**Two-axis pick and place unit for assembly machines**

**Who and why**
- Builders of assembly machines need a ready unit that carries small parts along a line and turns them from facing sideways to facing up or down.
- Positions change with each product, so both axes are taught from the controller.

**Performance**
- Travel 400 mm at 500 mm/s, full stroke within 1.0 s
- Swing 90° about the travel direction, at 360°/s
- The swing shifts the part at least 45 mm outward and 100 mm in height
- Payload 0.12 kg, with a smooth flat area 40 mm across
- Repeats within ±0.1 mm at the part
- Pick height adjustable by at least ±1.5 mm
- Restarts without a reference run

**Size and mass**
- At most 1,100 mm long and 300 mm high, and 270 mm deep from the mounting face, through all motion, without loose leads
- At most 20 kg

**Fits to**
- An upright, flat frame, larger than the unit; nothing may stand behind the mounting face
- Eight M8 bolts from behind, in two rows 56 mm apart, at 0, 200, 400 and 540 mm; their tips may stand 2 mm through
- Two 8 mm pins on the centre line, at 0 and 575 mm
- Cabinet: two 100 W servo amplifiers with encoder batteries; vacuum at 0.6 bar below atmosphere in 6 mm tube

**Duty and surroundings**
- Indoors, dusty, two shifts
- 10 million cycles between overhauls
- Lubricated without leaving the machine
- Fixed parts take a 50 N push by hand
- Earthing to IEC 60204-1

**Volume, cost and maker**
- 100 a year
- Works cost at most €4,500, without cabinet
- Made by a machining and sheet metal shop that cannot grind ball raceways or cut gears; tooling budget €2,000

The designer's answer:

**1. What the task asks of each axis**

At 5 m/s² the stroke takes 0.4/0.5 + 0.5/5 = 0.9 s. I estimate 4.8 kg moving with the carriage. In the swing, the payload is small; the start, the overhang and a collision with a stop set the sizes.

**2. The slider lies on its edge**

The frame is upright. A slider lying flat would need a shelf bracket to carry the whole unit, so I turn it on edge, with its carriage facing outward. A steel back plate, 799 × 80 × 9 mm and ground on both faces, joins it to the frame. The tray's posts and the stop bracket lie in notches of this plate. They are 7.9 and 8.5 mm thick there, so both stay under the mounting face.

The motor stands in line with the screw. Folding it alongside would save length that the 1,100 mm limit doesn't ask for, and would add a belt and two pulleys.

**3. A screw moves the carriage**

A belt on a 32 mm pulley puts 4.8 × 0.016² = 0.0012 kg m² on the motor, several hundred times its rotor's own inertia. It would need a gearbox.

A 16 × 10 mm ball screw gives 500 mm/s at 3,000 rpm and 2π × 0.32 × 0.9 / 0.01 = 180 N. The screw's inertia counts too. With coupling and rotor, the motor sees about 19 kg, so it needs 95 N plus drag.

A 7001 bearing pair fixes the screw at the motor end. A 6000 bearing floats at the other, so the screw can grow with heat. The nut has 0.5 mm of play in its bore and finds the screw's line before its flange is tightened.

**4. Bought rails in a milled channel**

The shop can't grind raceways, so a C45 channel carries two size 9 profile rails, 46 mm apart, with two carriages each. One rail would take the swing unit's tipping moment on its narrow width.

With all 4.8 kg placed at the swing axis, tipping puts 47 N × 112 / 46 / 2 = 57 N on a carriage. Allowing 200 N for everything, life is 50 km × (2,550/200)³, about 100,000 km. The duty is 8,000 km.

**5. Dust out, oil in**

Two aluminium covers leave a 24 mm slot. A 0.1 mm magnetic stainless strip closes it, and four nylon guides lead the strip through the carriage. Felt pads oil the rails and the screw. The grease nipples are reached through plugged 8 mm holes in the covers.

**6. Running past the travel's ends**

Urethane rings round the screw wait 3 mm beyond each working end. At 500 mm/s and 537 N peak thrust, the energy is ½ × 19 × 0.5² + 537 × 0.004 = 4.5 J. A ring of 550 N/mm takes that in 4 mm. At the motor end a bolt stands 5 mm behind first contact as a backup.

**7. The swing drive sits on its own axis**

A planetary gearbox with 10 arcminutes of play would move the part 0.27 mm at 94 mm radius. A strain wave set with about 1 arcminute moves it 0.03 mm, so I buy a size 17 set, 50 to 1.

The same 100 W servo drives both axes, which keeps one motor type in stock. It gives 0.32 × 50 × 0.75 = 12 N m. The need is about 0.3 N m against gravity and 0.04 kg m² × 63 rad/s² = 2.5 N m to reach full speed in 0.1 s, mostly for the reducer's input and the rotor. Motor, reducer and a crossed roller bearing share one line. Six M5 screws of class 12.9, at 9.7 kN each, hold the flexspline by friction: 6 × 9,700 × 0.1 × 0.0095 = 55 N m, against a 34 N m peak.

**8. Arm and cups**

The cup lips stand 35 mm in front of the swing axis and their middle 87 mm below it. The swing therefore shifts the part 87 − 35 = 52 mm outward and 87 + 35 = 122 mm in height. At 80 mm the outward shift would be exactly 45 mm.

Three 8 mm cups hold 1.7 N each. Facing sideways they rely on friction: 5.1 × 0.5 = 2.5 N, against 1.3 N from weight and travel acceleration. Two cups would leave only 1.7 N. Vacuum passes through the hollow output shaft, so no tube twists between the carriage and the arm.

**9. Height and swing stops**

The reducer bracket has slots for ±2 mm, and a jack screw below sets it. Two M6 screws with urethane heads stop the arm 1.5° beyond each working end. One acts 42 mm from the axis, the other 23 mm, where 34 N m makes 1,480 N. Stop block and stop bar are therefore steel, each with a dowel.

**10. Leads over the top**

The chain runs between the carriage and a tray above it. Its runs are 123 mm apart, a 61 mm radius where it needs 50. At either end of travel, the chain's two end hinges stand up to 204 mm apart lengthways. With 193 mm for the bend that makes 397 mm, and thirteen 32 mm links give 416.

**Making, at 100 a year**

- **Channel, blocks, carriage parts, hub, arm:** milled. Castings would need patterns that the tooling budget can't carry. Paired bearing or pilot bores are cut in one holding where their shape allows.
- **Reducer case, union cover, motor adapter, shaft, head:** turned, then drilled on the mill.
- **Back plate, stop bracket, stop carrier, tray, chain bracket:** laser-cut; the last two are also folded.
- **Side covers:** extruded. One profile serves both sides, so one simple die is the main tooling.
- **Strip guides:** printed in nylon, without a mould.
- **Bought:** servos, screw, rails, reducer set, bearings, seals, chain, cups and fittings.

**Assembly**

1. Pin and screw the base to the back plate. Fit rails, carriages and pads, then the carriage block; tighten the upper rail last.
2. Fit the screw, both end blocks and the bearings. Tighten the nut's screws with the carriage near the motor end.
3. Add coupling, housing, motor, carriage table, side covers, strip and carriage cover.
4. Add the stop bracket, carriage plate, reducer bracket and jack.
5. Build the reducer aside, screw it on, then fit its motor.
6. Fit the arm, then the stop carrier and the chain with its bracket, which share four screws. Set the height first, then the swing stops.
7. Add posts and tray; lay leads and tubes.

**Check against the brief**

- **Travel and swing:** met, 400 mm and 90°, with 500 mm/s and 360°/s at the motors' rated 3,000 rpm.
- **Stroke time:** 0.9 s by calculation; to be tested.
- **Part shift:** met, 52 and 122 mm against 45 and 100.
- **Payload:** holding force is 1.9 times the need in travel, facing sideways; to be tested with both axes moving and on real parts.
- **Repeatability:** to be tested.
- **Height setting:** met, ±2 mm against ±1.5. The swing stops must be reset afterwards.
- **Restart:** met; both encoders count whole turns on the cabinet's batteries.
- **Envelope:** met, 959 of 1,100 mm long over all travel, 265 of 300 mm high, 241 of 270 mm deep at the arm's widest sweep.
- **Mass:** met at 16.8 of 20 kg.
- **Frame interface:** met; M8 threads at 0, 200, 400 and 540 mm in rows 56 mm apart, pin holes at 0 and 575 mm, and 2 mm of room behind each M8 thread.
- **10 million cycles:** rails meet it by calculation; screw, bearings, reducer, strip, chain and rotary seals are to be tested.
- **Lubrication in place:** met for rails and ball screw; the reducer is packed with grease once, and its life is to be tested.
- **Dust:** covers, strip and seals shut it out of the slider and reducer; to be tested.
- **50 N push:** met by the posts, at about 60 MPa against 240 MPa proof stress; the whole unit is to be tested.
- **Earthing:** tray and motors have earth leads; continuity is to be tested. The tray's separate wire is only 1.5 mm², which is too thin: running unprotected, it needs 4 mm² and a larger terminal.
- **Cost and tooling:** not costed; both costs must be worked out before release. Bought rails, one servo type, stock bar and a single extrusion die serve it.

Weak spots, the first three still open:
- Neither axis has a brake, so the raised arm may sink without power. The swing servo needs one, unless the reducer is shown to hold 0.3 N m; the buyer is yet to be asked.
- The far end of travel has no backup bolt. It needs one too, on a bracket of another shape, as the carriage plate overhangs the slider there.
- A full-speed swing into its 4 mm urethane heads carries ½ × 0.04 × 6.28² = 0.8 J. With peak torque behind it, a head squeezed evenly to nothing gives 2 × (34 + 0.8 × 23/4) = 77 N m, but the flexspline's screws hold 55. Damped stops or a lower torque limit must come first, then the test.
- The upper bracket screw stands behind the reducer case and needs a spanner from above.

design.py (build123d, millimetres) builds the pieces and their assembly, and ends with product, the parts list, where each made piece names the folder of its shop programs. Its other words: bodies: what moves as one, the first standing still; joins: how the copies of a body hold; joints: a tree, each at 0 in the pose drawn; stops: copies that meet at the end of a range; loops: pins that close a linkage; couples: gears, screws, belts and cables; cables: drawn only; order: each copy with the way it comes from, and how far; show: about six seconds of the product at work; stands: false if it is held, hung or bolted down; mounted: what a wall, door or bench holds; limp: a chain's hinge; bends: pressed aside as the other moves; yearly: how many are made in a year; spec: the ratings, loads, sizes and flows of such a product; drives: what moves each axis; tools: tool points with their payload; unit: two parts of one bought reducer or screw. Part 1 of 4:

FILE: design.py
"""Two-axis pick and place unit: a 400 mm ball screw slider that carries a 90 degree swing arm with suction cups."""

import math

from build123d import *


# Metric screws: pitch, clearance hole, counterbore, head diameter, key size
PITCH = {3: 0.5, 4: 0.7, 5: 0.8, 6: 1, 8: 1.25}
CLEARANCE = {3: 3.4, 4: 4.5, 5: 5.5, 6: 6.6, 8: 9}
COUNTERBORE = {3: 6, 4: 8, 5: 9.5, 6: 11, 8: 14}
HEAD = {3: 5.5, 4: 7, 5: 8.5, 6: 10, 8: 13}
KEY = {3: 2.5, 4: 3, 5: 4, 6: 5, 8: 6}
SUNK = 0.5  # a cap head lies this far under the face
LEAD_IN = 0.5
FIT, GRIP = 0.03, 0.01  # play of a pilot, off the shaft; interference of an m5 bearing seat
REAMED = 0.02  # a dowel's hole is this much under size where the pin is pressed in, and over where it slips
THIN_SHEET, SHEET, THICK_SHEET, PLATE_STOCK, HEAVY_PLATE = 1.21, 1.52, 1.9, 9.53, 15.88

# Axes
STROKE, TO_MOTOR_END, SWING_ANGLE = 400, 261, 90
OVERTRAVEL, SWING_OVERTRAVEL = 3, 1.5  # mm and degrees that are free beyond each working end, before the urethane
CENTRE_H = 62  # the slider's centre line over the floor
CARRIAGE_X = 383

# Slider: x along the travel, y across it, z from the underside of the base
BODY_L, BODY_W, BODY_H = 620, 80, 55
BASE_W, BASE_H = 74, 28
CHANNEL_W, FLOOR_T = 68, 8.5
SCREW_H = 30
BASE_SCREWS = [(85 + 100 * i, y) for i in range(6) for y in (-11.5, 11.5)]
BASE_DOWELS, BASE_SCREW_SUNK = [(135, 0), (535, 0)], 1
BLOCK_SCREWS = [(x, y) for x in (7, 18) for y in (-23, 23)]
COVER_SCREW_X, COVER_SCREW_H = 21, 24
COVER_FOOT, COVER_R, COVER_T, COVER_GAP = 19, 4, 2.5, 0.3
SLOT_W, MAGNET_W, MAGNET_T = 24, 4, 1
STRIP_W, STRIP_T = 32, 0.1
RETAINER_X, RETAINER_L, RETAINER_R, RETAINER_SCREWS = 7, 12, 5, [(0, -7), (0, 7)]
FAR_RETAINER_X = -6  # from the base's far end: beyond the carriage cover's reach
OILING_X, OILING_D, COVER_WALL = 205, 8, 2  # hole in each side cover, from its middle, for the nipples

RAIL_W, RAIL_H, RAIL_WAIST, RAIL_TRACK, RAIL_PITCH, RAIL_HOLE, RAIL_SINK = 9, 6.5, 7.4, (2.9, 3.8, 4.4, 5.2), 20, 3.5, 3.5
RAIL_X, RAIL_L, RAIL_Y, RAIL_SEAT, RAIL_PLAY = 75, 520, 23, 7, 0.3
RUNNER_H, RUNNER_GAP, RUNNER_W, RUNNER_L, RUNNER_STEEL_L, RUNNER_THREAD_L = 10, 2, 20, 39.9, 29.9, 3
RUNNERS_X, RUNNER_SCREWS = [-3, 42], [(x, y) for x in (-8, 8) for y in (-7.5, 7.5)]

# Carriage block
NUT_X, BLOCK_END, BLOCK_W, BLOCK_H, RIB_FOOT, SADDLE_W, SADDLE_H, SCREW_PASSAGE = -64, 54, 53, 51, 14, 66.4, 24.5, 18
PAD_T, PAD_SQUEEZE, SCREW_PAD_D = 5, 0.2, 23
NIPPLE_H, NUT_NIPPLE_X, OIL_DROP_Y, OIL_DROP_D = 42, -42, 19, 2.5

# Carriage
CARRIAGE_H, CARRIAGE_W, CARRIAGE_L, TABLE_L, TABLE_FOOT = 70, 68, 170, 90, 56
TABLE_SCREWS = [(x, y) for x in (-37.5, 37.5) for y in (-22.5, 22.5)]
TABLE_DOWELS = [(-22.5, 22.5), (22.5, -22.5)]
NECK_L, NECK_W, NECK_SEAT, NECK_SCREWS = 76, 22, 57, [(x, y) for x in (-28, 28) for y in (-6, 6)]
NECK_DOWELS = [(-12, 0), (12, 0)]
TUNNEL_W, TUNNEL_FLOOR, TUNNEL_ROOF, TUNNEL_L = 33, 63, 66, 152
LID_H, LID_STEP, LID_CHAMFER, EAR_W, EAR_SCREWS = 69.5, 1, 1, 12, [(0, -25), (0, 25)]
GUIDE_L, GUIDE_W, GUIDE_T, GUIDE_CROWN = 31, 6, 2, 1.5
LIFT_X, PRESS_X, PRESS_H = 40.5, 80.5, 58.8  # guides that lift the strip and lay it down again
STRIP_RELIEF = 1  # of the cover's underside, where the strip rises from the outer guides

# End blocks, bearings and coupling
DRIVE_BLOCK_T, DRIVE_BLOCK_H, FAR_BLOCK_T, FAR_BLOCK_H, BLOCK_CHAMFER = 22, 66, 12, 55, 2
BOSS_L, BOSS_FOOT_H, BLOCK_SEAT, TOWER_W, TOWER_H, PAD_W, SHAFT_PASSAGE = 24, 22, 21, 33, 36, 21, 22
BLOCK_RELIEF = 0.3  # an end block stands on its boss alone, clear of the back plate
# Urethane rings round the screw, about 550 N/mm: an overrun at full speed and thrust squeezes one by 4 mm, and 5 mm are free behind it
BUFFER_D, BUFFER_L, BUFFER_HOLE, END_CAP_L = 28, 28, 27.6, 5
FIXED_BEARING, FLOATING_BEARING, BEARING_W = (12, 28), (10, 26), 8  # 7001 and 6000
SHOULDER_X, THREAD_L, SCREW_D, LEAD = -4, 617, 16, 10
JOURNAL_L, LOCK_THREAD_L, DRIVE_END_D, DRIVE_END_L, FAR_JOURNAL_L = 36, 14, 10, 15, 11
NUT_D, NUT_L, NUT_FLANGE_D, NUT_FLANGE_T, NUT_FLATS, NUT_PCD = 28, 57, 48, 10, 40, 38
NUT_ANGLES = [0, 45, 135, 180]  # the holes of the flange that take screws
NUT_PLAY = 0.5  # in the carriage block's bore, so that the nut finds the screw's line
NUT_END_ROOM = 1  # before the nut's nose, so that it seats on its flange alone
KEEPER_D, KEEPER_T, KEEPER_PCD, KEEPER_GAP = 40, 4, 34, 0.7
SPACER_D, SPACER_L = 17, 7
COUPLING_D, COUPLING_L, COUPLING_X, COUPLING_SEAT, COUPLING_SCREWS = 26, 28, -72, 3, [(8.8, 5), (8.8, 23)]
HOUSING_L, HOUSING_W, HOUSING_FOOT, HOUSING_H, HOUSING_WALL = 64, 60, 7, 53, 8
HOUSING_SCREWS = [(y, z) for y in (-24.5, 24.5) for z in (30, 45)]
WINDOW_L, WINDOW_W = 40, 30
LID_SCREWS = [(6, -23), (6, 23)]

# Servo, 100 W: flange 40 square, pilot 30 h7, two holes on a 46 circle, shaft 8 x 25
SERVO_W, SERVO_L, SERVO_CAP_L, SERVO_SHIELD_L, SERVO_FLANGE_T = 40, 76, 26, 6, 5
SERVO_PILOT, SERVO_PCD, SERVO_ANGLES, SERVO_SHAFT_D, SERVO_SHAFT_L = 30, 46, [135, 315], 8, 25
STATOR_D, STATOR_L, STATOR_Z, ROTOR_D = 35, 24, -37, 18
SERVO_BEARING_D, SERVO_BEARING_W, SERVO_BEARINGS_Z = 16, 5, [-5, -49]
POWER_PLUG_Z, POWER_PLUG_H, ENCODER_PLUG_Z, ENCODER_PLUG_H, PLUG_L, PLUG_W = -33, 13, -60, 9, 20, 15
CAP_SCREWS, POWER_PLUG_SCREWS, ENCODER_PLUG_SCREWS = [(x, y) for x in (-10, 10) for y in (-13, 13)], [(-5, -6), (-5, 6)], [(-4, 4)]
COVER_SCREW_D = 2.5
LEAD_D, TUBE_D, EARTH_D = 6, 6, 3

# Back plate, stop bracket, posts and tray
BACK_FROM, BACK_TO, BACK_T = -169, 630, 9
CLIP_HOLES = [(-157, 32), (-103, 29), (-149, 13), (-157, -32), (-103, -29)]
MOUNT_HOLES, MOUNT_DOWELS = [(x, y) for x in (35, 235, 435, 575) for y in (-28, 28)], [(35, 0), (610, 0)]  # M8 and 8 H7 for the machine's frame
NOTCH_FOOT, NOTCH_PLAY, NOTCH_SCREWS = 8, 0.3, [15, 31]  # posts and stop bracket lie in notches of the plate, under its mounting face
STOP_X, STOP_TOP, STOP_FRONT, STOP_LEG, STOP_BAR_H, STOP_BOLT_H = 46, 8, 86, 15, 20, 78
STOP_BACK_T = 8.5
POSTS_X, POST_W, POST_T = [341, 537], 28.575, 7.938
TRAY_X, TRAY_L, TRAY_W, TRAY_H, TRAY_LIP = 286, 268, 57, 200, 17  # TRAY_H: its underside, over the centre line
TRAY_BACK, TRAY_SCREW_DROP, TRAY_SCREW_GAP, EARTH_STUD, EARTH_ANGLE = 26, 16, 15, (24, -14), 35
TAB_W, TAB_H, UNION_DROP, UNION_Y = 24, 22, 12, -20
TRIM_L, TRIM_T, TRIM_REACH = 18, 1, 4

# Carriage plate; the upright's sizes count from its own centre line
PLATE_T, PLATE_FROM, PLATE_FILLET = 12, -48, 20
MAST_X, MAST_W, MAST_H = 134, 54, 160
FOOT_T, FOOT_FROM, FOOT_SCREWS, FOOT_SLOT = 6, 50, [(-20, 59), (18, 59), (18, 152)], 4
JACK_X, JACK_Y, JACK_Z, JACK_BLOCK, JACK_SCREWS = -2, 38, 9.5, (30, 12, 18), [(-10, 0), (10, 0)]
JACK_KNOB_D, JACK_KNOB_H, JACK_L = 16, 12, 60
CARRIER_SCREWS, CARRIER_DOWELS = [(x, y) for x in (-17, 17) for y in (82, 135)], [(0, 82), (0, 135)]
WING_FROM, WING_FOOT, WING_TOP = -94, 76, 128
TIE_MOUNT_X, TIE_MOUNT_W, TIE_MOUNT_H, TIE_BRIDGE_W, TIE_BRIDGE_T = -4.5, 12, 4, 5, 1.4
SHELF_FROM, SHELF_TO, SHELF_NEAR, SHELF_L = -17, 100, 12, 54  # carries the chain's moving end and two links

# Swing axis: z along it from the bracket's motor side, x toward the back, y up
SWING_X, SWING_H, SWING_OFF = -21, 120, 41  # from the upright's centre line, the slider's centre line, the plate's face
NOSE_R, WEB_T, RECESS, WEB_BORE = 35, 21.5, 1.5, 44
ACCESS_Z, ACCESS_ANGLE = 12, 165
ADAPTER_D, ADAPTER_T, ADAPTER_PCD, ADAPTER_ANGLES = 62, 10, 53, [60, 120, 240, 300]
ADAPTER_SPIGOT, ADAPTER_ROOM_D = 5, 62.4  # the spigot centres it in the web's bore
SEAL_D, SEAL_W, SEAL_FLOOR, SEAL_LIP_D, PILOT_DEPTH = 22, 7, 10.5, 19, 3  # shaft seal 8 x 22 x 7
CORD, GROOVE_W, STILL_GLAND, TURNING_GLAND = 1.5, 2, 1.15, 1.33  # radial O-rings: 23% squeeze at rest, 11% on the turning shaft
FACE_CORD, FACE_RING_D, FACE_GLAND = 1, 49, 0.75  # O-rings on both faces of the circular spline
SPLINE_D, SPLINE_W, SPLINE_PCD, SPLINE_ANGLES = 60, 6.5, 54, range(30, 360, 60)  # strain wave set, size 17
TEETH_D, CUP_L, CUP_BOSS_D, CUP_BOSS_T, CUP_BORE, CUP_PCD, RATIO = 43.18, 21.4, 27.2, 3.6, 10, 19, 50
WAVE_HUB_D, WAVE_HUB_Z = 18.8, 7
CASE_D, CASE_L, COVER_END = 68, 44, 73
CUP_ROOM_D, CUP_WASHER_D = 46, 28
ROLLER_BORE, ROLLER_D, ROLLER_W, ROLLER_Z, ROLLER_PITCH, ROLLER = 30, 55, 10, 49.5, 42.1, 3.8
UNION_PCD, UNION_ROOM_L, UNION_FLAT, UNION_GAP = 60.5, 3.5, 26, 0.3
UNION_D, UNION_PLAY, PORT_Z, RING_OFFSET, COVE_R, COVE_DEPTH = 22, 0.1, 68, 3, 2, 0.5
CIRCLIP_GROOVE_D, CIRCLIP_GROOVE_W, SEAT_L, SHAFT_FLANGE_D, AIR_D = 28.6, 1.6, 13.1, 35, 2.5
KEY_W, KEY_L, KEY_Z, KEY_SEAT, KEYWAY_W, KEYWAY_R = 6, 32, 77, 6.5, 6.05, 12.8  # DIN 6885, through hub and clamp, whose keyways are D10
SHAFT_D, SHAFT_END = 20, 124
PIPE_D, PIPE_PITCH, PIPE_DRILL, PIPE_DEPTH = 9.728, 0.907, 8.8, 9  # G1/8
HUB_D, HUB_T, HUB_Z, HUB_FLAT = 70, 12, 74, 32.5
LUG_W, LUG_L, ARM_SCREWS, ARM_DOWELS, HUB_SCREWS = 12, 73, [-48.5, -60.5], [-40, -69], [(18, -7.5), (18, 7.5)]
DOG_X, DOG_Y, DOG_CONTACT = 33, 28, 23
CLAMP_H, CLAMP_L, CLAMP_FRONT, CLAMP_CORNER, CLAMP_TAIL, SLIT_W = 29, 37, 23, 8, 49, 1.6
CLAMP_SCREWS = [(-16.5, 8), (-16.5, 24)]
TAIL_FROM, TAIL_TOP, TAIL_SCREW = 33, 0, (42, 23)
ARM_T, ARM_W, ARM_Z, ARM_TOP, ARM_FOOT, ARM_CORNER = 12, 28, 62, -35.5, -95, (14, 19)
HOLDER_T, HOLDER_W, HOLDER_FROM, HOLDER_SCREWS = 10, 24, 72, [(-82, 77), (-90, 85)]
HEAD_Y, HEAD_Z, HEAD_D, HEAD_L, HEAD_SCREWS = -87, 114, 36, 22, [(-7, 0), (7, 0)]
HOLDER_DOWELS, HEAD_DOWELS = [(-79.5, 86), (-91, 77.5)], [(0, -7), (0, 7)]
NEST_D, NEST_BORE, NEST_H = 16, 12, 6
CUP_CIRCLE, CUP_ANGLES, CUP_D, CUP_STEM, CUP_H, DUCT_Z = 25, [10, 130, 250], 8, 7, 6, 14
FITTING_D, FITTING_L, BANJO_L, BANJO_REACH, BANJO_ANGLE = 10, 16, 12, 16, 215
STOP_BLOCK, STOP_BLOCK_TOP, STOP_HEEL = (36, 12, 12), -44, (12, 20)
TAIL_CLEAR = 1.5  # along the axis, where the clamp's tail passes the stop block
STOP_BLOCK_SCREWS, STOP_BLOCK_DOWEL, STOP_BAR_SCREWS, STOP_BAR_DOWEL = [(-6, 0), (15, 0)], [(4.5, 0)], [(0, -7), (0, 7)], [(0, 0)]
STOP_SCREW_L, STOP_PAD_D, STOP_PAD_T, BOLT_HEAD_H = 25, 9, 4, 4
STOP_BAR, STOP_BAR_FOOT = (16, 8, 22), 11

# Cable chain
CHAIN_PITCH, CHAIN_H, CHAIN_W, CHAIN_PLATE, CHAIN_PIN, CHAIN_EYE_R, CHAIN_BEND = 32, 26, 38, 2.8, 6, 11.5, 37
CHAIN_X, CHAIN_Y, CHAIN_END_L, CHAIN_END_H, CHAIN_SCREWS = 489, -27, 48, 18, [(-31, -8), (-31, 8)]
CHAIN_TONGUE_L, CHAIN_TONGUE_T, CHAIN_LANE, MOVING_END_H, CHAIN_GAP, CHAIN_PLAY = 10, 2.4, 8, 13.2, 0.02, 0.1
CHAIN_HEADINGS = [2, 2, 2, 5, 13, 30, 54, 90, 126, 162, 180, 180, 180]  # of each link, down from +x

# Places that follow from the sizes
MOTOR_X = -DRIVE_BLOCK_T - HOUSING_L
TRAVEL_ENDS = [-TO_MOTOR_END - OVERTRAVEL, STROKE - TO_MOTOR_END + OVERTRAVEL]
RAILS_Y = [-RAIL_Y, RAIL_Y]
RAIL_GROOVES_Y = [RAIL_PLAY / 2 - RAIL_Y, RAIL_Y]  # the lower rail lies against its groove's wall, and the upper one is set parallel to it
RAIL_HOLES_X = range(RAIL_PITCH // 2, RAIL_L, RAIL_PITCH)
RAIL_SCREWS = [(RAIL_X + x, y) for y in RAILS_Y for x in RAIL_HOLES_X]
SADDLE_Z = RAIL_SEAT + RUNNER_H
SADDLE_SCREWS = [(x + u, y + v) for y in RAILS_Y for x in RUNNERS_X for u, v in RUNNER_SCREWS]
PAD_X = sum(RUNNERS_X) / 2
OIL_WAYS = [("+Y", BLOCK_W / 2, PAD_X), ("-Y", -BLOCK_W / 2, NUT_NIPPLE_X), ("-Y", -BLOCK_W / 2, PAD_X)]  # nipple for both rails, nipple for the nut, plug
OIL_DROPS = [(PAD_X, -OIL_DROP_Y), (PAD_X, OIL_DROP_Y)]
STRIP_ENDS = [RETAINER_X, BODY_L - FAR_RETAINER_X]
SPLINE_Z = WEB_T - RECESS + SPLINE_W
CASE_Z = SPLINE_Z - RECESS
CASE_END = CASE_Z + CASE_L
FLEX_Z = SPLINE_Z + CUP_L
UNION_Z = ROLLER_Z + ROLLER_W
CLAMP_Z = HUB_Z + HUB_T
CARRIER_X = SWING_OFF + PLATE_T
STOP_BLOCK_AT = (CARRIER_X, STOP_BLOCK_TOP, CLAMP_Z - TAIL_CLEAR - STOP_BLOCK[2] / 2)
STOP_BAR_AT = (CARRIER_X, STOP_BAR_FOOT + STOP_BAR[1] / 2, CLAMP_Z + TAIL_SCREW[1])
OVERSWING = math.radians(SWING_OVERTRAVEL)
TAIL_PAD_TOP = STOP_BAR_FOOT / math.cos(OVERSWING) - (TAIL_SCREW[0] + STOP_PAD_D / 2) * math.tan(OVERSWING)
DOG_PAD_TOP = -DOG_X * math.cos(OVERSWING) - DOG_Y * math.sin(OVERSWING)
DRIVE_BUFFER_TIP = CARRIAGE_X + TRAVEL_ENDS[0] + NUT_X - NUT_FLANGE_T
FAR_BUFFER_TIP = BODY_L - (CARRIAGE_X + TRAVEL_ENDS[1] + BLOCK_END)
KEEPER_SPIGOT = DRIVE_BLOCK_T + SHOULDER_X - 2 * BEARING_W + KEEPER_GAP
POST_SCREWS = [(x, y) for x in POSTS_X for y in NOTCH_SCREWS]
STOP_SCREWS = [(STOP_X + HEAVY_PLATE / 2, -y) for y in NOTCH_SCREWS]
TAB_X = -2 * SHEET - 1
FOOT_SLOTS = [(y - SWING_H, x - SWING_X) for x, y in FOOT_SCREWS]
ADAPTER_GROOVE = (WEB_BORE - 2 * STILL_GLAND, ADAPTER_T + (ADAPTER_SPIGOT - GROOVE_W) / 2, GROOVE_W)
CASE_BORE = [(SPLINE_D, CASE_Z), (SPLINE_D, SPLINE_Z), (FACE_RING_D, SPLINE_Z), (FACE_RING_D, SPLINE_Z + FACE_GLAND), (CUP_ROOM_D, SPLINE_Z + FACE_GLAND),
             (CUP_ROOM_D, ROLLER_Z), (ROLLER_D, ROLLER_Z), (ROLLER_D, CASE_END - LEAD_IN), (ROLLER_D + 2 * LEAD_IN, CASE_END)]
UNION_GROOVES = [(UNION_D + 2 * TURNING_GLAND, PORT_Z + k * RING_OFFSET - GROOVE_W / 2, GROOVE_W) for k in (-1, 0, 1)]  # O-ring, air, O-ring
SEAT_END, LAND_END = ROLLER_Z + SEAT_L, HUB_Z - 1.2
SHAFT_GROOVES = [(CIRCLIP_GROOVE_D, UNION_Z, CIRCLIP_GROOVE_W), (UNION_D - 0.4, SEAT_END, 0.8)]  # circlip, grinding relief
SHAFT_PILOT = [(CUP_BORE - FIT - 0.6, FLEX_Z - 2), (CUP_BORE - FIT, FLEX_Z - 1.7), (CUP_BORE - FIT, FLEX_Z), (CUP_BOSS_D, FLEX_Z), (CUP_BOSS_D + 0.6, FLEX_Z + 0.3),
               (SHAFT_FLANGE_D, FLEX_Z + 0.3)]
SHAFT_STEPS = [(SHAFT_FLANGE_D, ROLLER_Z), (ROLLER_BORE + GRIP, ROLLER_Z), (ROLLER_BORE + GRIP, SEAT_END - 0.3), (ROLLER_BORE - 0.6, SEAT_END), (UNION_D, SEAT_END),
               (UNION_D, LAND_END), (UNION_D - 0.7, HUB_Z), (SHAFT_D - 0.01, HUB_Z), (SHAFT_D - 0.01, SHAFT_END - LEAD_IN), (SHAFT_D - 1, SHAFT_END)]
AIR_BORE_L = SHAFT_END - PORT_Z + 2
HEAD_HOLES, HEAD_PINS = [[(HEAD_Y + y, HEAD_Z + x) for x, y in points] for points in (HEAD_SCREWS, HEAD_DOWELS)]
LUG_HOLES, LUG_PINS = [[(y, HUB_Z + HUB_T / 2) for y in ys] for ys in (ARM_SCREWS, ARM_DOWELS)]
HEAD_OUTSIDE = [(HEAD_D - 1, 0), (HEAD_D, 0.5), (HEAD_D, HEAD_L - 1), (HEAD_D - 2, HEAD_L), (NEST_D, HEAD_L), (NEST_D, HEAD_L + NEST_H - 0.5), (NEST_D - 1, HEAD_L + NEST_H)]
DUCT_ANGLES = [CUP_ANGLES[k] + 180 for k in (2, 0, 1)]  # the first takes the fitting, the others a plug
DUCT_SEAT = HEAD_D / 2 - 1
WAVE_SCREW_ANGLES = [ACCESS_ANGLE, ACCESS_ANGLE - 90]
CHAIN_PINS = [Vector(CHAIN_X, CHAIN_Y, CENTRE_H + TRAY_H - CHAIN_END_H)]
for heading in CHAIN_HEADINGS:
    CHAIN_PINS.append(CHAIN_PINS[-1] + Vector(math.cos(math.radians(heading)), 0, -math.sin(math.radians(heading))) * CHAIN_PITCH)
CHAIN_CUT = CHAIN_GAP + CHAIN_H / 2 * math.tan(math.radians(CHAIN_BEND / 2))
SHELF_H = CHAIN_PINS[-1].Z - MOVING_END_H - THICK_SHEET - CENTRE_H
SHELF_SCREWS = [(CHAIN_PINS[-1].X + x - CARRIAGE_X - MAST_X, -CHAIN_Y - y - CARRIAGE_H + PLATE_STOCK) for x, y in CHAIN_SCREWS]
TRAY_SCREWS = [(x - TRAY_X + side * TRAY_SCREW_GAP / 2, -TRAY_SCREW_DROP) for x in POSTS_X for side in (-1, 1)]
ANCHOR_SCREWS = [(CHAIN_X - TRAY_X + x, CHAIN_Y + y) for x, y in CHAIN_SCREWS]

LOW, HIGH = (Align.CENTER, Align.CENTER, Align.MIN), (Align.CENTER, Align.CENTER, Align.MAX)
FACING = {"+X": (0, 90, 0), "-X": (0, -90, 0), "+Y": (-90, 0, 0), "-Y": (90, 0, 0), "+Z": (0, 0, 0), "-Z": (180, 0, 0)}


def spots(side, level, points):
    """Places on the face that looks toward side, z outward. Each point gives the two other coordinates, in order."""
    k = "XYZ".index(side[1])
    return [Location((*p[:k], level, *p[k:]), FACING[side]) for p in points]


def on(side, level, points):
    return Locations(*spots(side, level, points))


def around(d, angles, centre=(0, 0)):
    return [(centre[0] + d / 2 * math.cos(math.radians(a)), centre[1] + d / 2 * math.sin(math.radians(a))) for a in angles]


def radial(angle, r, z):
    """A place on a cylinder about z, looking outward."""
    return Rot(0, 0, angle) * Location((r, 0, z), FACING["+X"])


def block(x, y, z, mode=Mode.ADD):
    """A box between two values on each axis; a single value is a width about 0."""
    spans = [v if isinstance(v, tuple) else (-v / 2, v / 2) for v in (x, y, z)]
    with Locations(tuple((a + b) / 2 for a, b in spans)):
        Box(*(abs(b - a) for a, b in spans), mode=mode)


def bore(d, depth, lead_in=0):
    Cylinder(d / 2, depth, align=HIGH, mode=Mode.SUBTRACT)
    if lead_in:
        Cone(d / 2, d / 2 + lead_in, lead_in, align=HIGH, mode=Mode.SUBTRACT)


def tap_drill(d):
    return round(d - PITCH[d] + 0.01, 1)


def tapped(d, depth):
    """A blind thread, with its tap drill three pitches deeper."""
    bore(d, depth)
    bore(tap_drill(d), depth + 3 * PITCH[d])


def reamed(d, depth):
    """A blind dowel hole, with its drill a little deeper."""
    bore(d, depth)
    bore(round(d) - 0.2, depth + 1)


def counterbored(d, through, depth=None):
    bore(CLEARANCE[d], through)
    bore(COUNTERBORE[d], depth or d + SUNK)


def countersink(d, sunk=0):
    """The mouth for an ISO 10642 head that lies sunk under the face."""
    return round(2.24 * d + 2 * sunk, 2)


def countersunk(d, through, sunk=0):
    bore(CLEARANCE[d], through, (countersink(d, sunk) - CLEARANCE[d]) / 2)


def turned(*points):
    """The half section of a round piece from (diameter, z) corners, to revolve about z."""
    with BuildSketch(Plane.XZ) as half:
        Polygon(*[(d / 2, z) for d, z in points], align=None)
    return half.sketch


def grooves(rows, far):
    """Turns each (diameter, z, width) out of the piece, as far as the diameter far."""
    for d, z, width in rows:
        revolve(turned((d, z), (far, z), (far, z + width), (d, z + width)), Axis.Z, mode=Mode.SUBTRACT)


def nearest(shapes, *points):
    return [shapes.sort_by_distance(p)[0] for p in points]


# ---------------------------------------------------------------- slider


def make_base():
    """The steel channel, with a ground groove for each rail."""
    with BuildPart() as base:
        block((0, BODY_L), BASE_W, (0, BASE_H))
        block((0, BODY_L), CHANNEL_W, (FLOOR_T, BASE_H), Mode.SUBTRACT)
        with Locations(*[(0, y, 0) for y in RAIL_GROOVES_Y]):
            block((0, BODY_L), RAIL_W + RAIL_PLAY, (RAIL_SEAT, FLOOR_T), Mode.SUBTRACT)
        for d, points in ((8, BASE_SCREWS), (8 + REAMED, BASE_DOWELS), (3, RAIL_SCREWS),
                          (5, BLOCK_SCREWS + [(BODY_L - x, y) for x, y in BLOCK_SCREWS] + POST_SCREWS + STOP_SCREWS)):
            with on("-Z", 0, points):
                bore(d, FLOOR_T)
        with on("-Z", 0, MOUNT_HOLES):  # room for the tips of the machine's bolts
            bore(CLEARANCE[8], 2)
        for side, y in (("+Y", BASE_W / 2), ("-Y", -BASE_W / 2)):
            with on(side, y, [(COVER_SCREW_X, COVER_SCREW_H), (BODY_L - COVER_SCREW_X, COVER_SCREW_H)]):
                bore(3, (BASE_W - CHANNEL_W) / 2)
    return base.part


def side_cover_section():
    outer, lip, step = BODY_W / 2, SLOT_W / 2, BASE_H + 2
    with BuildSketch(Plane.YZ) as section:
        Polygon((BASE_W / 2, COVER_FOOT), (outer, COVER_FOOT), (outer, BODY_H), (lip + MAGNET_W, BODY_H), (lip + MAGNET_W, BODY_H - MAGNET_T),
                (lip, BODY_H - MAGNET_T), (lip, BODY_H - COVER_T), (outer - COVER_WALL, BODY_H - COVER_T), (outer - COVER_WALL, step + 1), (BASE_W / 2, step), align=None)
        fillet(nearest(section.vertices(), (outer, BODY_H)), COVER_R)
        fillet(nearest(section.vertices(), (outer - COVER_WALL, BODY_H - COVER_T)), COVER_R - COVER_WALL)
    return section.sketch


def make_side_cover():
    with BuildPart() as cover:
        extrude(side_cover_section(), amount=BODY_L / 2 - COVER_GAP, both=True)
        with on("+Y", BODY_W / 2, [(side * (BODY_L / 2 - COVER_SCREW_X), COVER_SCREW_H) for side in (-1, 1)]):
            countersunk(3, (BODY_W - BASE_W) / 2)
        with on("+Y", BODY_W / 2, [(OILING_X, NIPPLE_H)]):
            bore(OILING_D, COVER_WALL)
    return cover.part


def end_block(thickness, height, retainer_x, buffer_tip):
    """What both end blocks share: a plate on the base's end, and a boss that is piloted in the channel."""
    foot = CHANNEL_W / 2 - FIT
    half = [(foot, FLOOR_T), (foot, BOSS_FOOT_H), (TOWER_W / 2, BOSS_FOOT_H), (TOWER_W / 2, TOWER_H), (PAD_W / 2, BODY_H)]  # the strip lies on its top
    with BuildPart() as end:
        block((-thickness, 0), BODY_W, (BLOCK_RELIEF, height))
        chamfer(end.edges().filter_by(Axis.X).group_by(Axis.Z)[-1], BLOCK_CHAMFER)
        with BuildSketch(Plane.YZ) as boss:
            Polygon(*half, *[(-y, z) for y, z in half[::-1]], align=None)
            fillet(nearest(boss.vertices(), (-TOWER_W / 2, BOSS_FOOT_H), (TOWER_W / 2, BOSS_FOOT_H)), 6.5)
        extrude(amount=BOSS_L)
        with on("+Z", TOWER_H, BLOCK_SCREWS):
            counterbored(5, TOWER_H - FLOOR_T, TOWER_H - BLOCK_SEAT)
        with on("+Z", BODY_H, [(retainer_x + x, y) for x, y in RETAINER_SCREWS]):
            tapped(4, 7.5)
        with on("+X", BOSS_L, [(0, SCREW_H)]):
            bore(BUFFER_HOLE, BOSS_L + BUFFER_L - buffer_tip, LEAD_IN)
            bore(SCREW_PASSAGE, BOSS_L + thickness)
    return end.part


def make_drive_end_block():
    with BuildPart() as end:
        add(end_block(DRIVE_BLOCK_T, DRIVE_BLOCK_H, RETAINER_X, DRIVE_BUFFER_TIP))
        with on("-X", -DRIVE_BLOCK_T, [(0, SCREW_H)]):  # seat of the 7001 pair
            bore(FIXED_BEARING[1], DRIVE_BLOCK_T + SHOULDER_X, LEAD_IN)
            bore(SHAFT_PASSAGE, DRIVE_BLOCK_T)
        with on("-X", -DRIVE_BLOCK_T, around(KEEPER_PCD, range(45, 360, 90), (0, SCREW_H))):
            tapped(3, 7)
        with on("+X", 0, HOUSING_SCREWS):
            counterbored(4, DRIVE_BLOCK_T)
    return end.part


def make_far_end_block():
    with BuildPart() as end:
        add(end_block(FAR_BLOCK_T, FAR_BLOCK_H, FAR_RETAINER_X, FAR_BUFFER_TIP))
        with on("-X", -FAR_BLOCK_T, [(0, SCREW_H)]):  # the 6000 bearing floats in this bore, behind a cap
            bore(FLOATING_BEARING[1], BODY_L + FAR_BLOCK_T - (SHOULDER_X + THREAD_L) + 1, LEAD_IN)
    return end.part


def make_bearing_retainer():
    """Clamps the outer rings, and its rim centres the coupling housing"""
    spigot, rim, top, c = FIXED_BEARING[1] - FIT, KEEPER_D - FIT, KEEPER_SPIGOT + KEEPER_T, 0.3
    with BuildPart() as retainer:
        revolve(turned((SHAFT_PASSAGE, 0), (spigot - 2 * c, 0), (spigot, c), (spigot, KEEPER_SPIGOT), (rim, KEEPER_SPIGOT),
                       (rim, top - c), (rim - 2 * c, top), (SHAFT_PASSAGE, top)), Axis.Z)
        with on("+Z", top, around(KEEPER_PCD, range(45, 360, 90))):
            bore(CLEARANCE[3], KEEPER_T)
    return retainer.part


def make_bearing_spacer():
    with BuildPart() as spacer:
        Cylinder(SPACER_D / 2, SPACER_L, align=LOW)
        Hole((FIXED_BEARING[0] + 0.1) / 2)
    return spacer.part


def make_coupling_housing():
    with BuildPart() as housing:
        block((0, HOUSING_L), HOUSING_W, (HOUSING_FOOT, HOUSING_H))
        with on("+X", HOUSING_L, [(0, SCREW_H)]):
            bore(KEEPER_D, HOUSING_L - HOUSING_WALL, LEAD_IN)
        with on("-X", 0, [(0, SCREW_H)]):
            bore(SERVO_PILOT, HOUSING_WALL, LEAD_IN)
        with BuildSketch(Plane.XY.offset(HOUSING_H)):  # window for the coupling's screws
            with Locations((HOUSING_L / 2, 0)):
                RectangleRounded(WINDOW_L, WINDOW_W, 5)
        extrude(amount=-12, mode=Mode.SUBTRACT)
        with on("+X", HOUSING_L, HOUSING_SCREWS):
            tapped(4, 8.5)
        with on("-X", 0, around(SERVO_PCD, [a - 90 for a in SERVO_ANGLES], (0, SCREW_H))):
            tapped(4, 8)
        with on("+Z", HOUSING_H, LID_SCREWS):
            tapped(3, 6)
    return housing.part


def make_coupling_lid():
    with BuildPart() as lid:
        with BuildSketch():
            with Locations((HOUSING_L / 2, 0)):
                RectangleRounded(HOUSING_L - 0.6, HOUSING_W, 1)
            with Locations(*LID_SCREWS):
                Circle(CLEARANCE[3] / 2, mode=Mode.SUBTRACT)
        extrude(amount=THIN_SHEET)
    return lid.part


def make_strip_retainer():
    with BuildPart() as retainer:
        with BuildSketch():
            RectangleRounded(RETAINER_L, STRIP_W, RETAINER_R)
            with Locations(*RETAINER_SCREWS):
                Circle(CLEARANCE[4] / 2, mode=Mode.SUBTRACT)
        extrude(amount=SHEET)
    return retainer.part


def make_dust_strip():
    """Magnetic stainless strip; the guides lift it through the carriage wherever that stands."""
    crest, start, end = TUNNEL_FLOOR + GUIDE_CROWN, STRIP_ENDS[0] - RETAINER_L / 2, STRIP_ENDS[1] + RETAINER_L / 2
    rise = [(PRESS_X - GUIDE_W / 2, BODY_H), (LIFT_X + 1.5, crest)]
    under = [(start, BODY_H), *[(CARRIAGE_X - x, z) for x, z in rise], *[(CARRIAGE_X + x, z) for x, z in rise[::-1]], (end, BODY_H)]
    with BuildPart() as strip:
        with BuildSketch(Plane.XZ):
            Polygon(*under, *[(x, z + STRIP_T) for x, z in under[::-1]], align=None)
        extrude(amount=STRIP_W / 2 - 0.05, both=True)
        with on("+Z", BODY_H + 1, [(x, y) for x in STRIP_ENDS for _, y in RETAINER_SCREWS]):
            bore(CLEARANCE[4], 2)
    return strip.part


def make_magnet_strip():
    with BuildPart() as magnet:
        Box(BODY_L - 2 * COVER_GAP, MAGNET_W, MAGNET_T, align=HIGH)
    return magnet.part


# ---------------------------------------------------------------- carriage


def make_carriage_block():
    """A saddle on the four rail carriages, with the ball nut in its nose. Its rib lies against the lower pair"""
    length, inner = (NUT_X, BLOCK_END), RAIL_Y - RUNNER_W / 2
    with BuildPart() as carriage:
        block(length, BLOCK_W, (SADDLE_Z, BLOCK_H))
        block(length, SADDLE_W, (SADDLE_Z, SADDLE_H))
        block(length, (-inner, inner - RAIL_PLAY), (RIB_FOOT, SADDLE_Z))
        with on("-X", NUT_X, [(0, SCREW_H)]):
            bore(NUT_D + NUT_PLAY, NUT_L - NUT_FLANGE_T + NUT_END_ROOM, LEAD_IN)
            bore(SCREW_PAD_D, NUT_L - NUT_FLANGE_T + PAD_T)
            bore(SCREW_PASSAGE, BLOCK_END - NUT_X)
        with on("-X", NUT_X, around(NUT_PCD, NUT_ANGLES, (0, SCREW_H))):
            tapped(5, 7.5)
        with on("+Z", BLOCK_H, SADDLE_SCREWS):
            counterbored(3, BLOCK_H - SADDLE_Z, BLOCK_H - SADDLE_H)
        with on("+Z", BLOCK_H, [p for p in NECK_SCREWS if p[0] < 0]):
            bore(5, BLOCK_H - SCREW_H)
        with on("+Z", BLOCK_H, [p for p in NECK_SCREWS if p[0] > 0]):
            tapped(5, 8.5)
        with on("+Z", BLOCK_H, NECK_DOWELS):
            reamed(4 + REAMED, 6.5)
        for side, y, x in OIL_WAYS:  # across to the nut's oil groove, and over the screw to both rails
            with on(side, y, [(x, NIPPLE_H)]):
                bore(4, 6.6)
                bore(tap_drill(4), BLOCK_W / 2)
        with on("-Z", SADDLE_Z, OIL_DROPS):  # from behind nipple and plug onto each rail's pad
            bore(OIL_DROP_D, NIPPLE_H - SADDLE_Z)
    return carriage.part


def tracks(squeeze=0):
    """The ball track in each side of a rail, across it."""
    low, *waist, high = RAIL_TRACK
    with BuildSketch() as both:
        Polygon((RAIL_W / 2 + 1, low), (RAIL_W / 2 + 1, high), (RAIL_W / 2 - squeeze, high), *[(RAIL_WAIST / 2 - squeeze, z) for z in waist[::-1]],
                (RAIL_W / 2 - squeeze, low), align=None)
        mirror(about=Plane.YZ)
    return both.sketch


def make_lubricating_pad():
    """Straddles a rail between its two carriages, presses on top and tracks, and wets the carriages' oil holes."""
    with BuildPart() as pad:
        with BuildSketch():
            with Locations((0, RUNNER_GAP)):
                Rectangle(RUNNER_W - 1, RUNNER_H - RUNNER_GAP + PAD_SQUEEZE, align=(Align.CENTER, Align.MIN))
            Rectangle(RAIL_W - 2 * PAD_SQUEEZE, RAIL_H - PAD_SQUEEZE, align=(Align.CENTER, Align.MIN), mode=Mode.SUBTRACT)
            add(tracks(PAD_SQUEEZE))
        extrude(amount=PAD_T)
    return pad.part


def make_screw_pad():
    with BuildPart() as pad:
        Cylinder(SCREW_PAD_D / 2, PAD_T, align=LOW)
        Hole(SCREW_D / 2 - PAD_SQUEEZE)
    return pad.part


def make_carriage_top():
    """The table, on a neck that passes between the side covers."""
    with BuildPart() as top:
        block(TABLE_L, CARRIAGE_W, (TABLE_FOOT, CARRIAGE_H))
        block(NECK_L, NECK_W, (BLOCK_H, TABLE_FOOT))
        block(TABLE_L, TUNNEL_W, (TUNNEL_FLOOR, CARRIAGE_H), Mode.SUBTRACT)
        block(EAR_W + 0.4, CARRIAGE_W, (TUNNEL_ROOF, CARRIAGE_H), Mode.SUBTRACT)
        with BuildSketch(Plane.XY.offset(TUNNEL_FLOOR)):
            with Locations((-LIFT_X, 0), (LIFT_X, 0)):
                SlotOverall(GUIDE_L + 0.3, GUIDE_W + 0.3, rotation=90)
        extrude(amount=-GUIDE_T, mode=Mode.SUBTRACT)
        with on("+Z", CARRIAGE_H, TABLE_SCREWS):
            bore(8, CARRIAGE_H - TABLE_FOOT)
        with on("+Z", CARRIAGE_H, TABLE_DOWELS):
            reamed(8 - REAMED, 8.5)
        with on("+Z", TUNNEL_FLOOR, NECK_SCREWS):
            counterbored(5, TUNNEL_FLOOR - BLOCK_H, TUNNEL_FLOOR - NECK_SEAT)
        with on("-Z", BLOCK_H, NECK_DOWELS):
            reamed(4 - REAMED, 6.5)
        with on("+Z", TUNNEL_ROOF, EAR_SCREWS):
            tapped(3, 5.5)
    return top.part


def make_carriage_cover():
    with BuildPart() as cover:
        block(CARRIAGE_L, CARRIAGE_W, (TABLE_FOOT, LID_H))
        with Locations(*[(x * (CARRIAGE_L + TABLE_L) / 4, y * (CARRIAGE_W + TUNNEL_W - 0.4) / 4, 0) for x in (-1, 1) for y in (-1, 1)]):  # steps beside the strip's way
            block((CARRIAGE_L - TABLE_L) / 2, (CARRIAGE_W - TUNNEL_W + 0.4) / 2, (LID_H - LID_STEP, LID_H), Mode.SUBTRACT)
        chamfer([e for e in cover.edges().filter_by(Axis.X).group_by(Axis.Z)[-2] if abs(e.center().Y) > CARRIAGE_W / 2 - 1], LID_CHAMFER)
        block(TABLE_L + 0.4, CARRIAGE_W, (TABLE_FOOT, TUNNEL_ROOF), Mode.SUBTRACT)
        with BuildSketch(Plane.XY.offset(LID_H)) as pads:  # the table's four pads stand through
            with Locations(*[(x * (TABLE_L + EAR_W + 0.4) / 4, y * (CARRIAGE_W + TUNNEL_W - 0.4) / 4) for x in (-1, 1) for y in (-1, 1)]):
                Rectangle((TABLE_L - EAR_W + 0.4) / 2, (CARRIAGE_W - TUNNEL_W + 0.4) / 2)
            with Locations(*[(x * (at + way), y * (TUNNEL_W / 2 + 0.8)) for x in (-1, 1) for y in (-1, 1) for at, way in ((EAR_W / 2, 1), (TABLE_L / 2 + 0.2, -1))]):
                Circle(1.7)  # corner reliefs
        extrude(amount=TUNNEL_ROOF - LID_H, mode=Mode.SUBTRACT)
        with BuildSketch(Plane.XY.offset(TABLE_FOOT)):
            RectangleRounded(TUNNEL_L, TUNNEL_W + 6, 3.5)
        extrude(amount=TUNNEL_ROOF - TABLE_FOOT, mode=Mode.SUBTRACT)
        with BuildSketch(Plane.XY.offset(TABLE_FOOT)):
            RectangleRounded(2 * PRESS_X, TUNNEL_W + 6, 3.5)
        extrude(amount=STRIP_RELIEF, mode=Mode.SUBTRACT)
        with BuildSketch(Plane.XY.offset(TABLE_FOOT)):
            with Locations((-PRESS_X, 0), (PRESS_X, 0)):
                SlotOverall(GUIDE_L + 0.3, GUIDE_W + 0.3, rotation=90)
        extrude(amount=PRESS_H - TABLE_FOOT, mode=Mode.SUBTRACT)
        with on("+Z", LID_H, EAR_SCREWS):
            countersunk(3, LID_H - TUNNEL_ROOF)
    return cover.part


def make_strip_guide():
    with BuildPart() as guide:
        with BuildSketch():
            SlotOverall(GUIDE_L, GUIDE_W, rotation=90)
        extrude(amount=GUIDE_T)
        with BuildSketch(Plane.XZ):
            with BuildLine():
                crown = ThreePointArc((-GUIDE_W / 2, GUIDE_T), (0, GUIDE_T + GUIDE_CROWN), (GUIDE_W / 2, GUIDE_T))
                Line(crown @ 1, crown @ 0)
            make_face()
        extrude(amount=(GUIDE_L - GUIDE_W) / 2, both=True)
    return guide.part


# ---------------------------------------------------------------- frame


def make_back_plate():
    """Ground on both faces; nothing stands over the rear one, which lies on the machine's frame."""
    notches = [(x, POST_W, 1) for x in POSTS_X] + [(STOP_X + HEAVY_PLATE / 2, HEAVY_PLATE, -1)]
    with BuildPart() as plate:
        with BuildSketch():
            with Locations(((BACK_FROM + BACK_TO) / 2, 0)):
                RectangleRounded(BACK_TO - BACK_FROM, BODY_W, 1)
            for x, width, side in notches:
                with Locations((x, side * BODY_W / 2)):
                    RectangleRounded(width + 2 * NOTCH_PLAY, BODY_W - 2 * (NOTCH_FOOT - 1), 1, mode=Mode.SUBTRACT)
        extrude(amount=-BACK_T)
        with on("-Z", -BACK_T, BASE_SCREWS):
            countersunk(8, BACK_T, BASE_SCREW_SUNK)
        for d, points in ((8 - REAMED, BASE_DOWELS), (8 + REAMED, MOUNT_DOWELS), (8, MOUNT_HOLES), (6, CLIP_HOLES)):
            with on("+Z", 0, points):
                bore(d, BACK_T)
    return plate.part


def make_stop_bracket():
    """Reaches round the slider from behind and holds the bolt that backs up the buffer. x: toward the carriage's side; y: up from the centre line."""
    back, floor = -STOP_BACK_T, -CENTRE_H
    inside = [(STOP_FRONT - STOP_LEG, floor + STOP_BAR_H), (0, floor + STOP_BAR_H)]
    with BuildPart() as bracket:
        with BuildSketch() as side:
            Polygon((back, floor), (STOP_FRONT, floor), (STOP_FRONT, STOP_TOP), (STOP_FRONT - STOP_LEG, STOP_TOP), *inside,
                    (0, -NOTCH_FOOT), (back, -NOTCH_FOOT), align=None)
            fillet(nearest(side.vertices(), *inside), 5)
        extrude(amount=HEAVY_PLATE)
        with on("+Z", HEAVY_PLATE, [(STOP_BOLT_H, 0)]):
            bore(6, HEAVY_PLATE)
        with on("-X", back, [(-y, HEAVY_PLATE / 2) for y in NOTCH_SCREWS]):
            countersunk(5, STOP_BACK_T)
    return bracket.part


def make_post():
    with BuildPart() as post:
        block(POST_W, (NOTCH_FOOT, TRAY_H - SHEET), (-POST_T, 0))
        with on("-Z", -POST_T, [(0, y) for y in NOTCH_SCREWS]):
            countersunk(5, POST_T)
        with on("-Z", -POST_T, [(side * TRAY_SCREW_GAP / 2, TRAY_H - TRAY_SCREW_DROP) for side in (-1, 1)]):
            countersunk(4, POST_T)
    return post.part


def bent(t, *corners):
    """The section of a sheet with inside radius t, from the corners of its middle line."""
    with BuildLine() as middle:
        FilletPolyline(*corners, radius=1.5 * t)
    with BuildSketch() as section:
        trace(middle.line, line_width=t)
    return section.sketch


def make_tray():
    """A channel, open downward, with a tab for the air union. z = 0 is the underside of its web, y = 0 the posts' face."""
    t, h = SHEET, SHEET / 2
    with BuildPart() as tray:
        channel = bent(t, (-h, t - TRAY_BACK), (-h, h), (h - TRAY_W, h), (h - TRAY_W, t - TRAY_LIP))
        extrude(Plane.YZ * channel, amount=TRAY_L, dir=(1, 0, 0))
        tab = bent(t, (1, h), (-2 * t - 1 + h, h), (-2 * t - 1 + h, t - TAB_H))
        extrude(Plane.XZ.offset(-UNION_Y) * tab, amount=TAB_W / 2, both=True)
        with on("-X", TAB_X, [(UNION_Y, -UNION_DROP)]):
            bore(10.5, t)
        with on("+Y", 0, TRAY_SCREWS):
            bore(5.4, t)  # M4 clinch nuts
        with on("+Y", 0, [EARTH_STUD]):
            bore(4, t)
        with on("+Z", t, ANCHOR_SCREWS):
            bore(CLEARANCE[3], t)
    return tray.part


# ---------------------------------------------------------------- on the carriage


def make_carriage_plate():
    right, left, edge = MAST_X + MAST_W / 2, MAST_X - MAST_W / 2, CARRIAGE_W / 2
    mast = lambda points, x=0, y=0: [(MAST_X + x + u, y + v) for u, v in points]
    with BuildPart() as plate:
        with BuildSketch() as outline:
            Polygon((PLATE_FROM, -edge), (right, -edge), (right, MAST_H), (left, MAST_H), (left, edge), (PLATE_FROM, edge), align=None)
            fillet(nearest(outline.vertices(), (left, edge)), PLATE_FILLET)
            chamfer(nearest(outline.vertices(), (PLATE_FROM, -edge), (PLATE_FROM, edge), (right, -edge)), 1)
        extrude(amount=PLATE_T)
        with on("+Z", PLATE_T, TABLE_SCREWS):
            counterbored(8, PLATE_T)
        for d, points in ((8 + REAMED, TABLE_DOWELS), (4 + REAMED, mast(CARRIER_DOWELS)), (6, mast(FOOT_SCREWS)), (5, mast(CARRIER_SCREWS) + mast(JACK_SCREWS, JACK_X, JACK_Y))):
            with on("+Z", PLATE_T, points):
                bore(d, PLATE_T)
    return plate.part


def make_jack_block():
    with BuildPart() as jack:
        Box(*JACK_BLOCK, align=LOW)
        with on("+Z", JACK_BLOCK[2], JACK_SCREWS):
            bore(CLEARANCE[5], JACK_BLOCK[2])
        with on("+Y", JACK_BLOCK[1] / 2, [(0, JACK_Z)]):
            bore(6, JACK_BLOCK[1])
    return jack.part


def make_reducer_bracket():
    """A round-nosed web on a slotted foot."""
    foot = SWING_OFF - FOOT_T
    with BuildPart() as bracket:
        Cylinder(NOSE_R, WEB_T, align=LOW)
        block((0, SWING_OFF), 2 * NOSE_R, (0, WEB_T))
        block((foot, SWING_OFF), (FOOT_FROM - SWING_H, MAST_H - SWING_H), (-MAST_W / 2 - SWING_X, MAST_W / 2 - SWING_X))
        with BuildSketch(Plane.YZ.offset(foot)):
            with Locations(*FOOT_SLOTS):
                SlotCenterToCenter(FOOT_SLOT, CLEARANCE[6])
        extrude(amount=FOOT_T, mode=Mode.SUBTRACT)
        with on("+Z", WEB_T, [(0, 0)]):
            bore(SPLINE_D, RECESS, 0.3)
            bore(FACE_RING_D, RECESS + FACE_GLAND)
            bore(WEB_BORE, WEB_T)
        with on("-Z", 0, [(0, 0)]):
            bore(ADAPTER_ROOM_D, RECESS, 0.3)
        with on("-Z", RECESS, [(0, 0)]):
            bore(WEB_BORE, 1, 0.8)
        with on("-Z", RECESS, around(SPLINE_PCD, SPLINE_ANGLES)):
            counterbored(3, WEB_T, 7)
        with on("-Z", RECESS, around(ADAPTER_PCD, ADAPTER_ANGLES)):
            tapped(3, 7)
        with Locations(radial(ACCESS_ANGLE, NOSE_R + 1, ACCESS_Z)):  # way in for the key of the wave generator's screws
            bore(5, NOSE_R + 1)
    return bracket.part

def make_motor_adapter():
    """Shuts the reducer's grease room, with a lip seal on the motor's shaft and an O-ring on its spigot."""
    rim, spigot, top, c = ADAPTER_D, WEB_BORE - FIT, ADAPTER_T + ADAPTER_SPIGOT, 0.3
    with BuildPart() as adapter:
        revolve(turned((SERVO_PILOT + 2 * c, 0), (rim - 2 * c, 0), (rim, c), (rim, ADAPTER_T - c), (rim - 2 * c, ADAPTER_T), (spigot, ADAPTER_T),
                       (spigot, top - c), (spigot - 2 * c, top), (SEAL_LIP_D, top), (SEAL_LIP_D, SEAL_FLOOR), (SEAL_D, SEAL_FLOOR), (SEAL_D, PILOT_DEPTH + 0.8),
                       (SEAL_D + 2 * c, PILOT_DEPTH), (SERVO_PILOT, PILOT_DEPTH), (SERVO_PILOT, c)), Axis.Z)
        grooves([ADAPTER_GROOVE], ADAPTER_D)
        with on("-Z", 0, around(ADAPTER_PCD, ADAPTER_ANGLES)):
            counterbored(3, ADAPTER_T)
        with on("-Z", 0, around(SERVO_PCD, SERVO_ANGLES)):
            tapped(4, 6.1)
    return adapter.part


def make_reducer_case():
    c = 0.5
    with BuildPart() as case:
        revolve(turned((SPLINE_D + 0.6, CASE_Z), (CASE_D - 2 * c, CASE_Z), (CASE_D, CASE_Z + c), (CASE_D, CASE_END),
                       *CASE_BORE[:0:-1], (SPLINE_D, CASE_Z + 0.3)), Axis.Z)
        with on("-Z", SPLINE_Z, around(SPLINE_PCD, SPLINE_ANGLES)):
            tapped(3, 8)
        with on("+Z", CASE_END, around(UNION_PCD, SPLINE_ANGLES)):
            tapped(3, 7.5)
        block((0, CASE_D), FITTING_D + 2, (PORT_Z - FITTING_D / 2 - 0.5, CASE_END), Mode.SUBTRACT)  # notch for the air fitting
    return case.part


def make_union_cover():
    """Clamps the bearing's outer ring and feeds the vacuum into the turning shaft. Its O-rings stand still, and the port opens into the groove between them"""
    tip, spigot, way, c = ROLLER_D - 2 * STILL_GLAND, ROLLER_D - FIT, UNION_D + UNION_PLAY, 0.3
    step, flange, room = UNION_Z + GROOVE_W, CASE_END + UNION_GAP, UNION_Z + UNION_ROOM_L
    with BuildPart() as cover:
        revolve(turned((CUP_ROOM_D, UNION_Z), (tip - 2 * LEAD_IN, UNION_Z), (tip, UNION_Z + LEAD_IN), (tip, step), (spigot - 2 * c, step), (spigot, step + c), (spigot, flange),
                       (CASE_D, flange), (CASE_D, COVER_END), (way, COVER_END), (way, room + c), (way + 2 * c, room), (CUP_ROOM_D, room)), Axis.Z)
        grooves(UNION_GROOVES, UNION_D - 1)
        with on("+Z", COVER_END, around(UNION_PCD, SPLINE_ANGLES)):
            countersunk(3, COVER_END - flange)
        with BuildSketch(Plane.YZ.offset(UNION_FLAT)):  # seat of the fitting
            with Locations((0, COVER_END)):
                SlotCenterToCenter(2 * (COVER_END - PORT_Z), FITTING_D + 1, rotation=90)
        extrude(amount=CASE_D / 2 - UNION_FLAT, mode=Mode.SUBTRACT)
        with on("+X", UNION_FLAT, [(0, PORT_Z)]):
            tapped(5, 5.5)
            bore(GROOVE_W - 0.2, UNION_FLAT)
    return cover.part


def make_output_shaft():
    """Hollow from the union's port to the G1/8 thread in its end. The O-rings run on its ground land, and pass the port in a shallow cove."""
    with BuildPart() as shaft:
        revolve(turned((0, FLEX_Z - 2), *SHAFT_PILOT, *SHAFT_STEPS, (0, SHAFT_END)), Axis.Z)
        grooves(SHAFT_GROOVES, SHAFT_FLANGE_D)
        with Locations((0, 0, PORT_Z)):
            Torus(UNION_D / 2 - COVE_DEPTH + COVE_R, COVE_R, mode=Mode.SUBTRACT)
        with on("+Z", SHAFT_END, [(0, 0)]):
            bore(PIPE_D, PIPE_DEPTH)
            bore(PIPE_DRILL, AIR_BORE_L)
        with on("+X", UNION_D / 2, [(0, PORT_Z)]):
            bore(GROOVE_W, UNION_D / 2)
        with BuildSketch(Plane.YZ.offset(KEY_SEAT)):
            with Locations((0, KEY_Z + KEY_L / 2)):
                SlotOverall(KEY_L + 0.2, KEY_W, rotation=90)
        extrude(amount=KEY_W, mode=Mode.SUBTRACT)
        with on("-Z", FLEX_Z, around(CUP_PCD, range(0, 360, 60))):
            tapped(5, 8)
    return shaft.part


def make_flexspline_washer():
    with BuildPart() as washer:
        Cylinder(CUP_WASHER_D / 2, THICK_SHEET, align=HIGH)
        with PolarLocations(CUP_PCD / 2, 6):
            Hole(CLEARANCE[5] / 2)
    return washer.part


def make_hub():
    """The ring after the reducer, with a lug for the arm and a dog for the 90 degree stop."""
    with BuildPart() as hub:
        with BuildSketch() as outline:
            Circle(HUB_D / 2)
            with Locations((0, -HUB_FLAT)):
                Rectangle(HUB_D, HUB_D, align=(Align.MAX, Align.MAX), mode=Mode.SUBTRACT)
            Rectangle(LUG_W, LUG_L, align=(Align.MIN, Align.MAX))
            Rectangle(DOG_X, DOG_Y, align=(Align.MIN, Align.MIN))
            fillet(nearest(outline.vertices(), (0, -HUB_FLAT)), 2)
            fillet(nearest(outline.vertices(), (LUG_W, -HUB_FLAT), (DOG_X, 12), (21, DOG_Y)), 3.5)
        extrude(amount=HUB_T)
        with on("-Z", 0, [(0, 0)]):
            bore(SHAFT_D, HUB_T, 0.3)
        block((0, KEYWAY_R), KEYWAY_W, (0, HUB_T), Mode.SUBTRACT)
        with on("-Z", 0, HUB_SCREWS):
            counterbored(5, HUB_T)
        with on("+X", LUG_W, [(y, HUB_T / 2) for y in ARM_SCREWS]):
            counterbored(4, LUG_W)
        with on("+X", LUG_W, [(y, HUB_T / 2) for y in ARM_DOWELS]):
            bore(4 + REAMED, LUG_W)
    return hub.part


def make_output_clamp():
    """Slit clamp on the keyed shaft; its tail holds the stop screw of the 0 degree end."""
    top, step = CLAMP_H / 2, CLAMP_L - 2
    with BuildPart() as clamp:
        with BuildSketch(Plane.XZ) as plan:
            Polygon((-CLAMP_FRONT, 0), (CLAMP_TAIL, 0), (CLAMP_TAIL, step), (21, step), (15, CLAMP_L), (CLAMP_CORNER - CLAMP_FRONT, CLAMP_L),
                    (-CLAMP_FRONT, CLAMP_L - CLAMP_CORNER), align=None)
            fillet(nearest(plan.vertices(), (21, step)), 12)
        extrude(amount=top, both=True)
        with on("-Z", 0, [(0, 0)]):
            bore(SHAFT_D, CLAMP_L, LEAD_IN)
        block((-CLAMP_FRONT, 0), SLIT_W, (0, CLAMP_L), Mode.SUBTRACT)
        block((0, KEYWAY_R), KEYWAY_W, (0, CLAMP_L), Mode.SUBTRACT)
        block((TAIL_FROM, CLAMP_TAIL), (TAIL_TOP, top), (0, CLAMP_L), Mode.SUBTRACT)  # step under the stop bar
        with on("-Y", -top, CLAMP_SCREWS):
            counterbored(5, top)
        with on("+Y", top, CLAMP_SCREWS):
            bore(5, top)
        with on("+Y", TAIL_TOP, [TAIL_SCREW]):
            bore(6, TAIL_TOP + top)
        with on("-Z", 0, HUB_SCREWS):
            tapped(5, 10.5)
    return clamp.part


def make_swing_arm():
    with BuildPart() as arm:
        with BuildSketch(Plane.YZ):
            Polygon((ARM_TOP, ARM_Z), (ARM_TOP, ARM_Z + ARM_W), (ARM_FOOT, ARM_Z + ARM_W), (ARM_FOOT, ARM_Z + ARM_CORNER[0]), (ARM_FOOT + ARM_CORNER[1], ARM_Z), align=None)
        extrude(amount=ARM_T, dir=(-1, 0, 0))
        with on("+X", 0, LUG_HOLES + HOLDER_SCREWS):
            tapped(4, 7.6)
        with on("+X", 0, LUG_PINS + HOLDER_DOWELS):
            reamed(4 - REAMED, 6.5)
    return arm.part


def make_cup_holder():
    with BuildPart() as holder:
        with BuildSketch(Plane.YZ):
            with Locations((HEAD_Y, HEAD_Z)):
                Circle(HOLDER_W / 2)
                Rectangle(HOLDER_W, HEAD_Z - HOLDER_FROM, align=(Align.CENTER, Align.MAX))
        extrude(amount=HOLDER_T)
        for d, points in ((CLEARANCE[4], HOLDER_SCREWS + HEAD_HOLES), (4 + REAMED, HOLDER_DOWELS), (4 - REAMED, HEAD_PINS)):
            with on("+X", HOLDER_T, points):
                bore(d, HOLDER_T)
    return holder.part
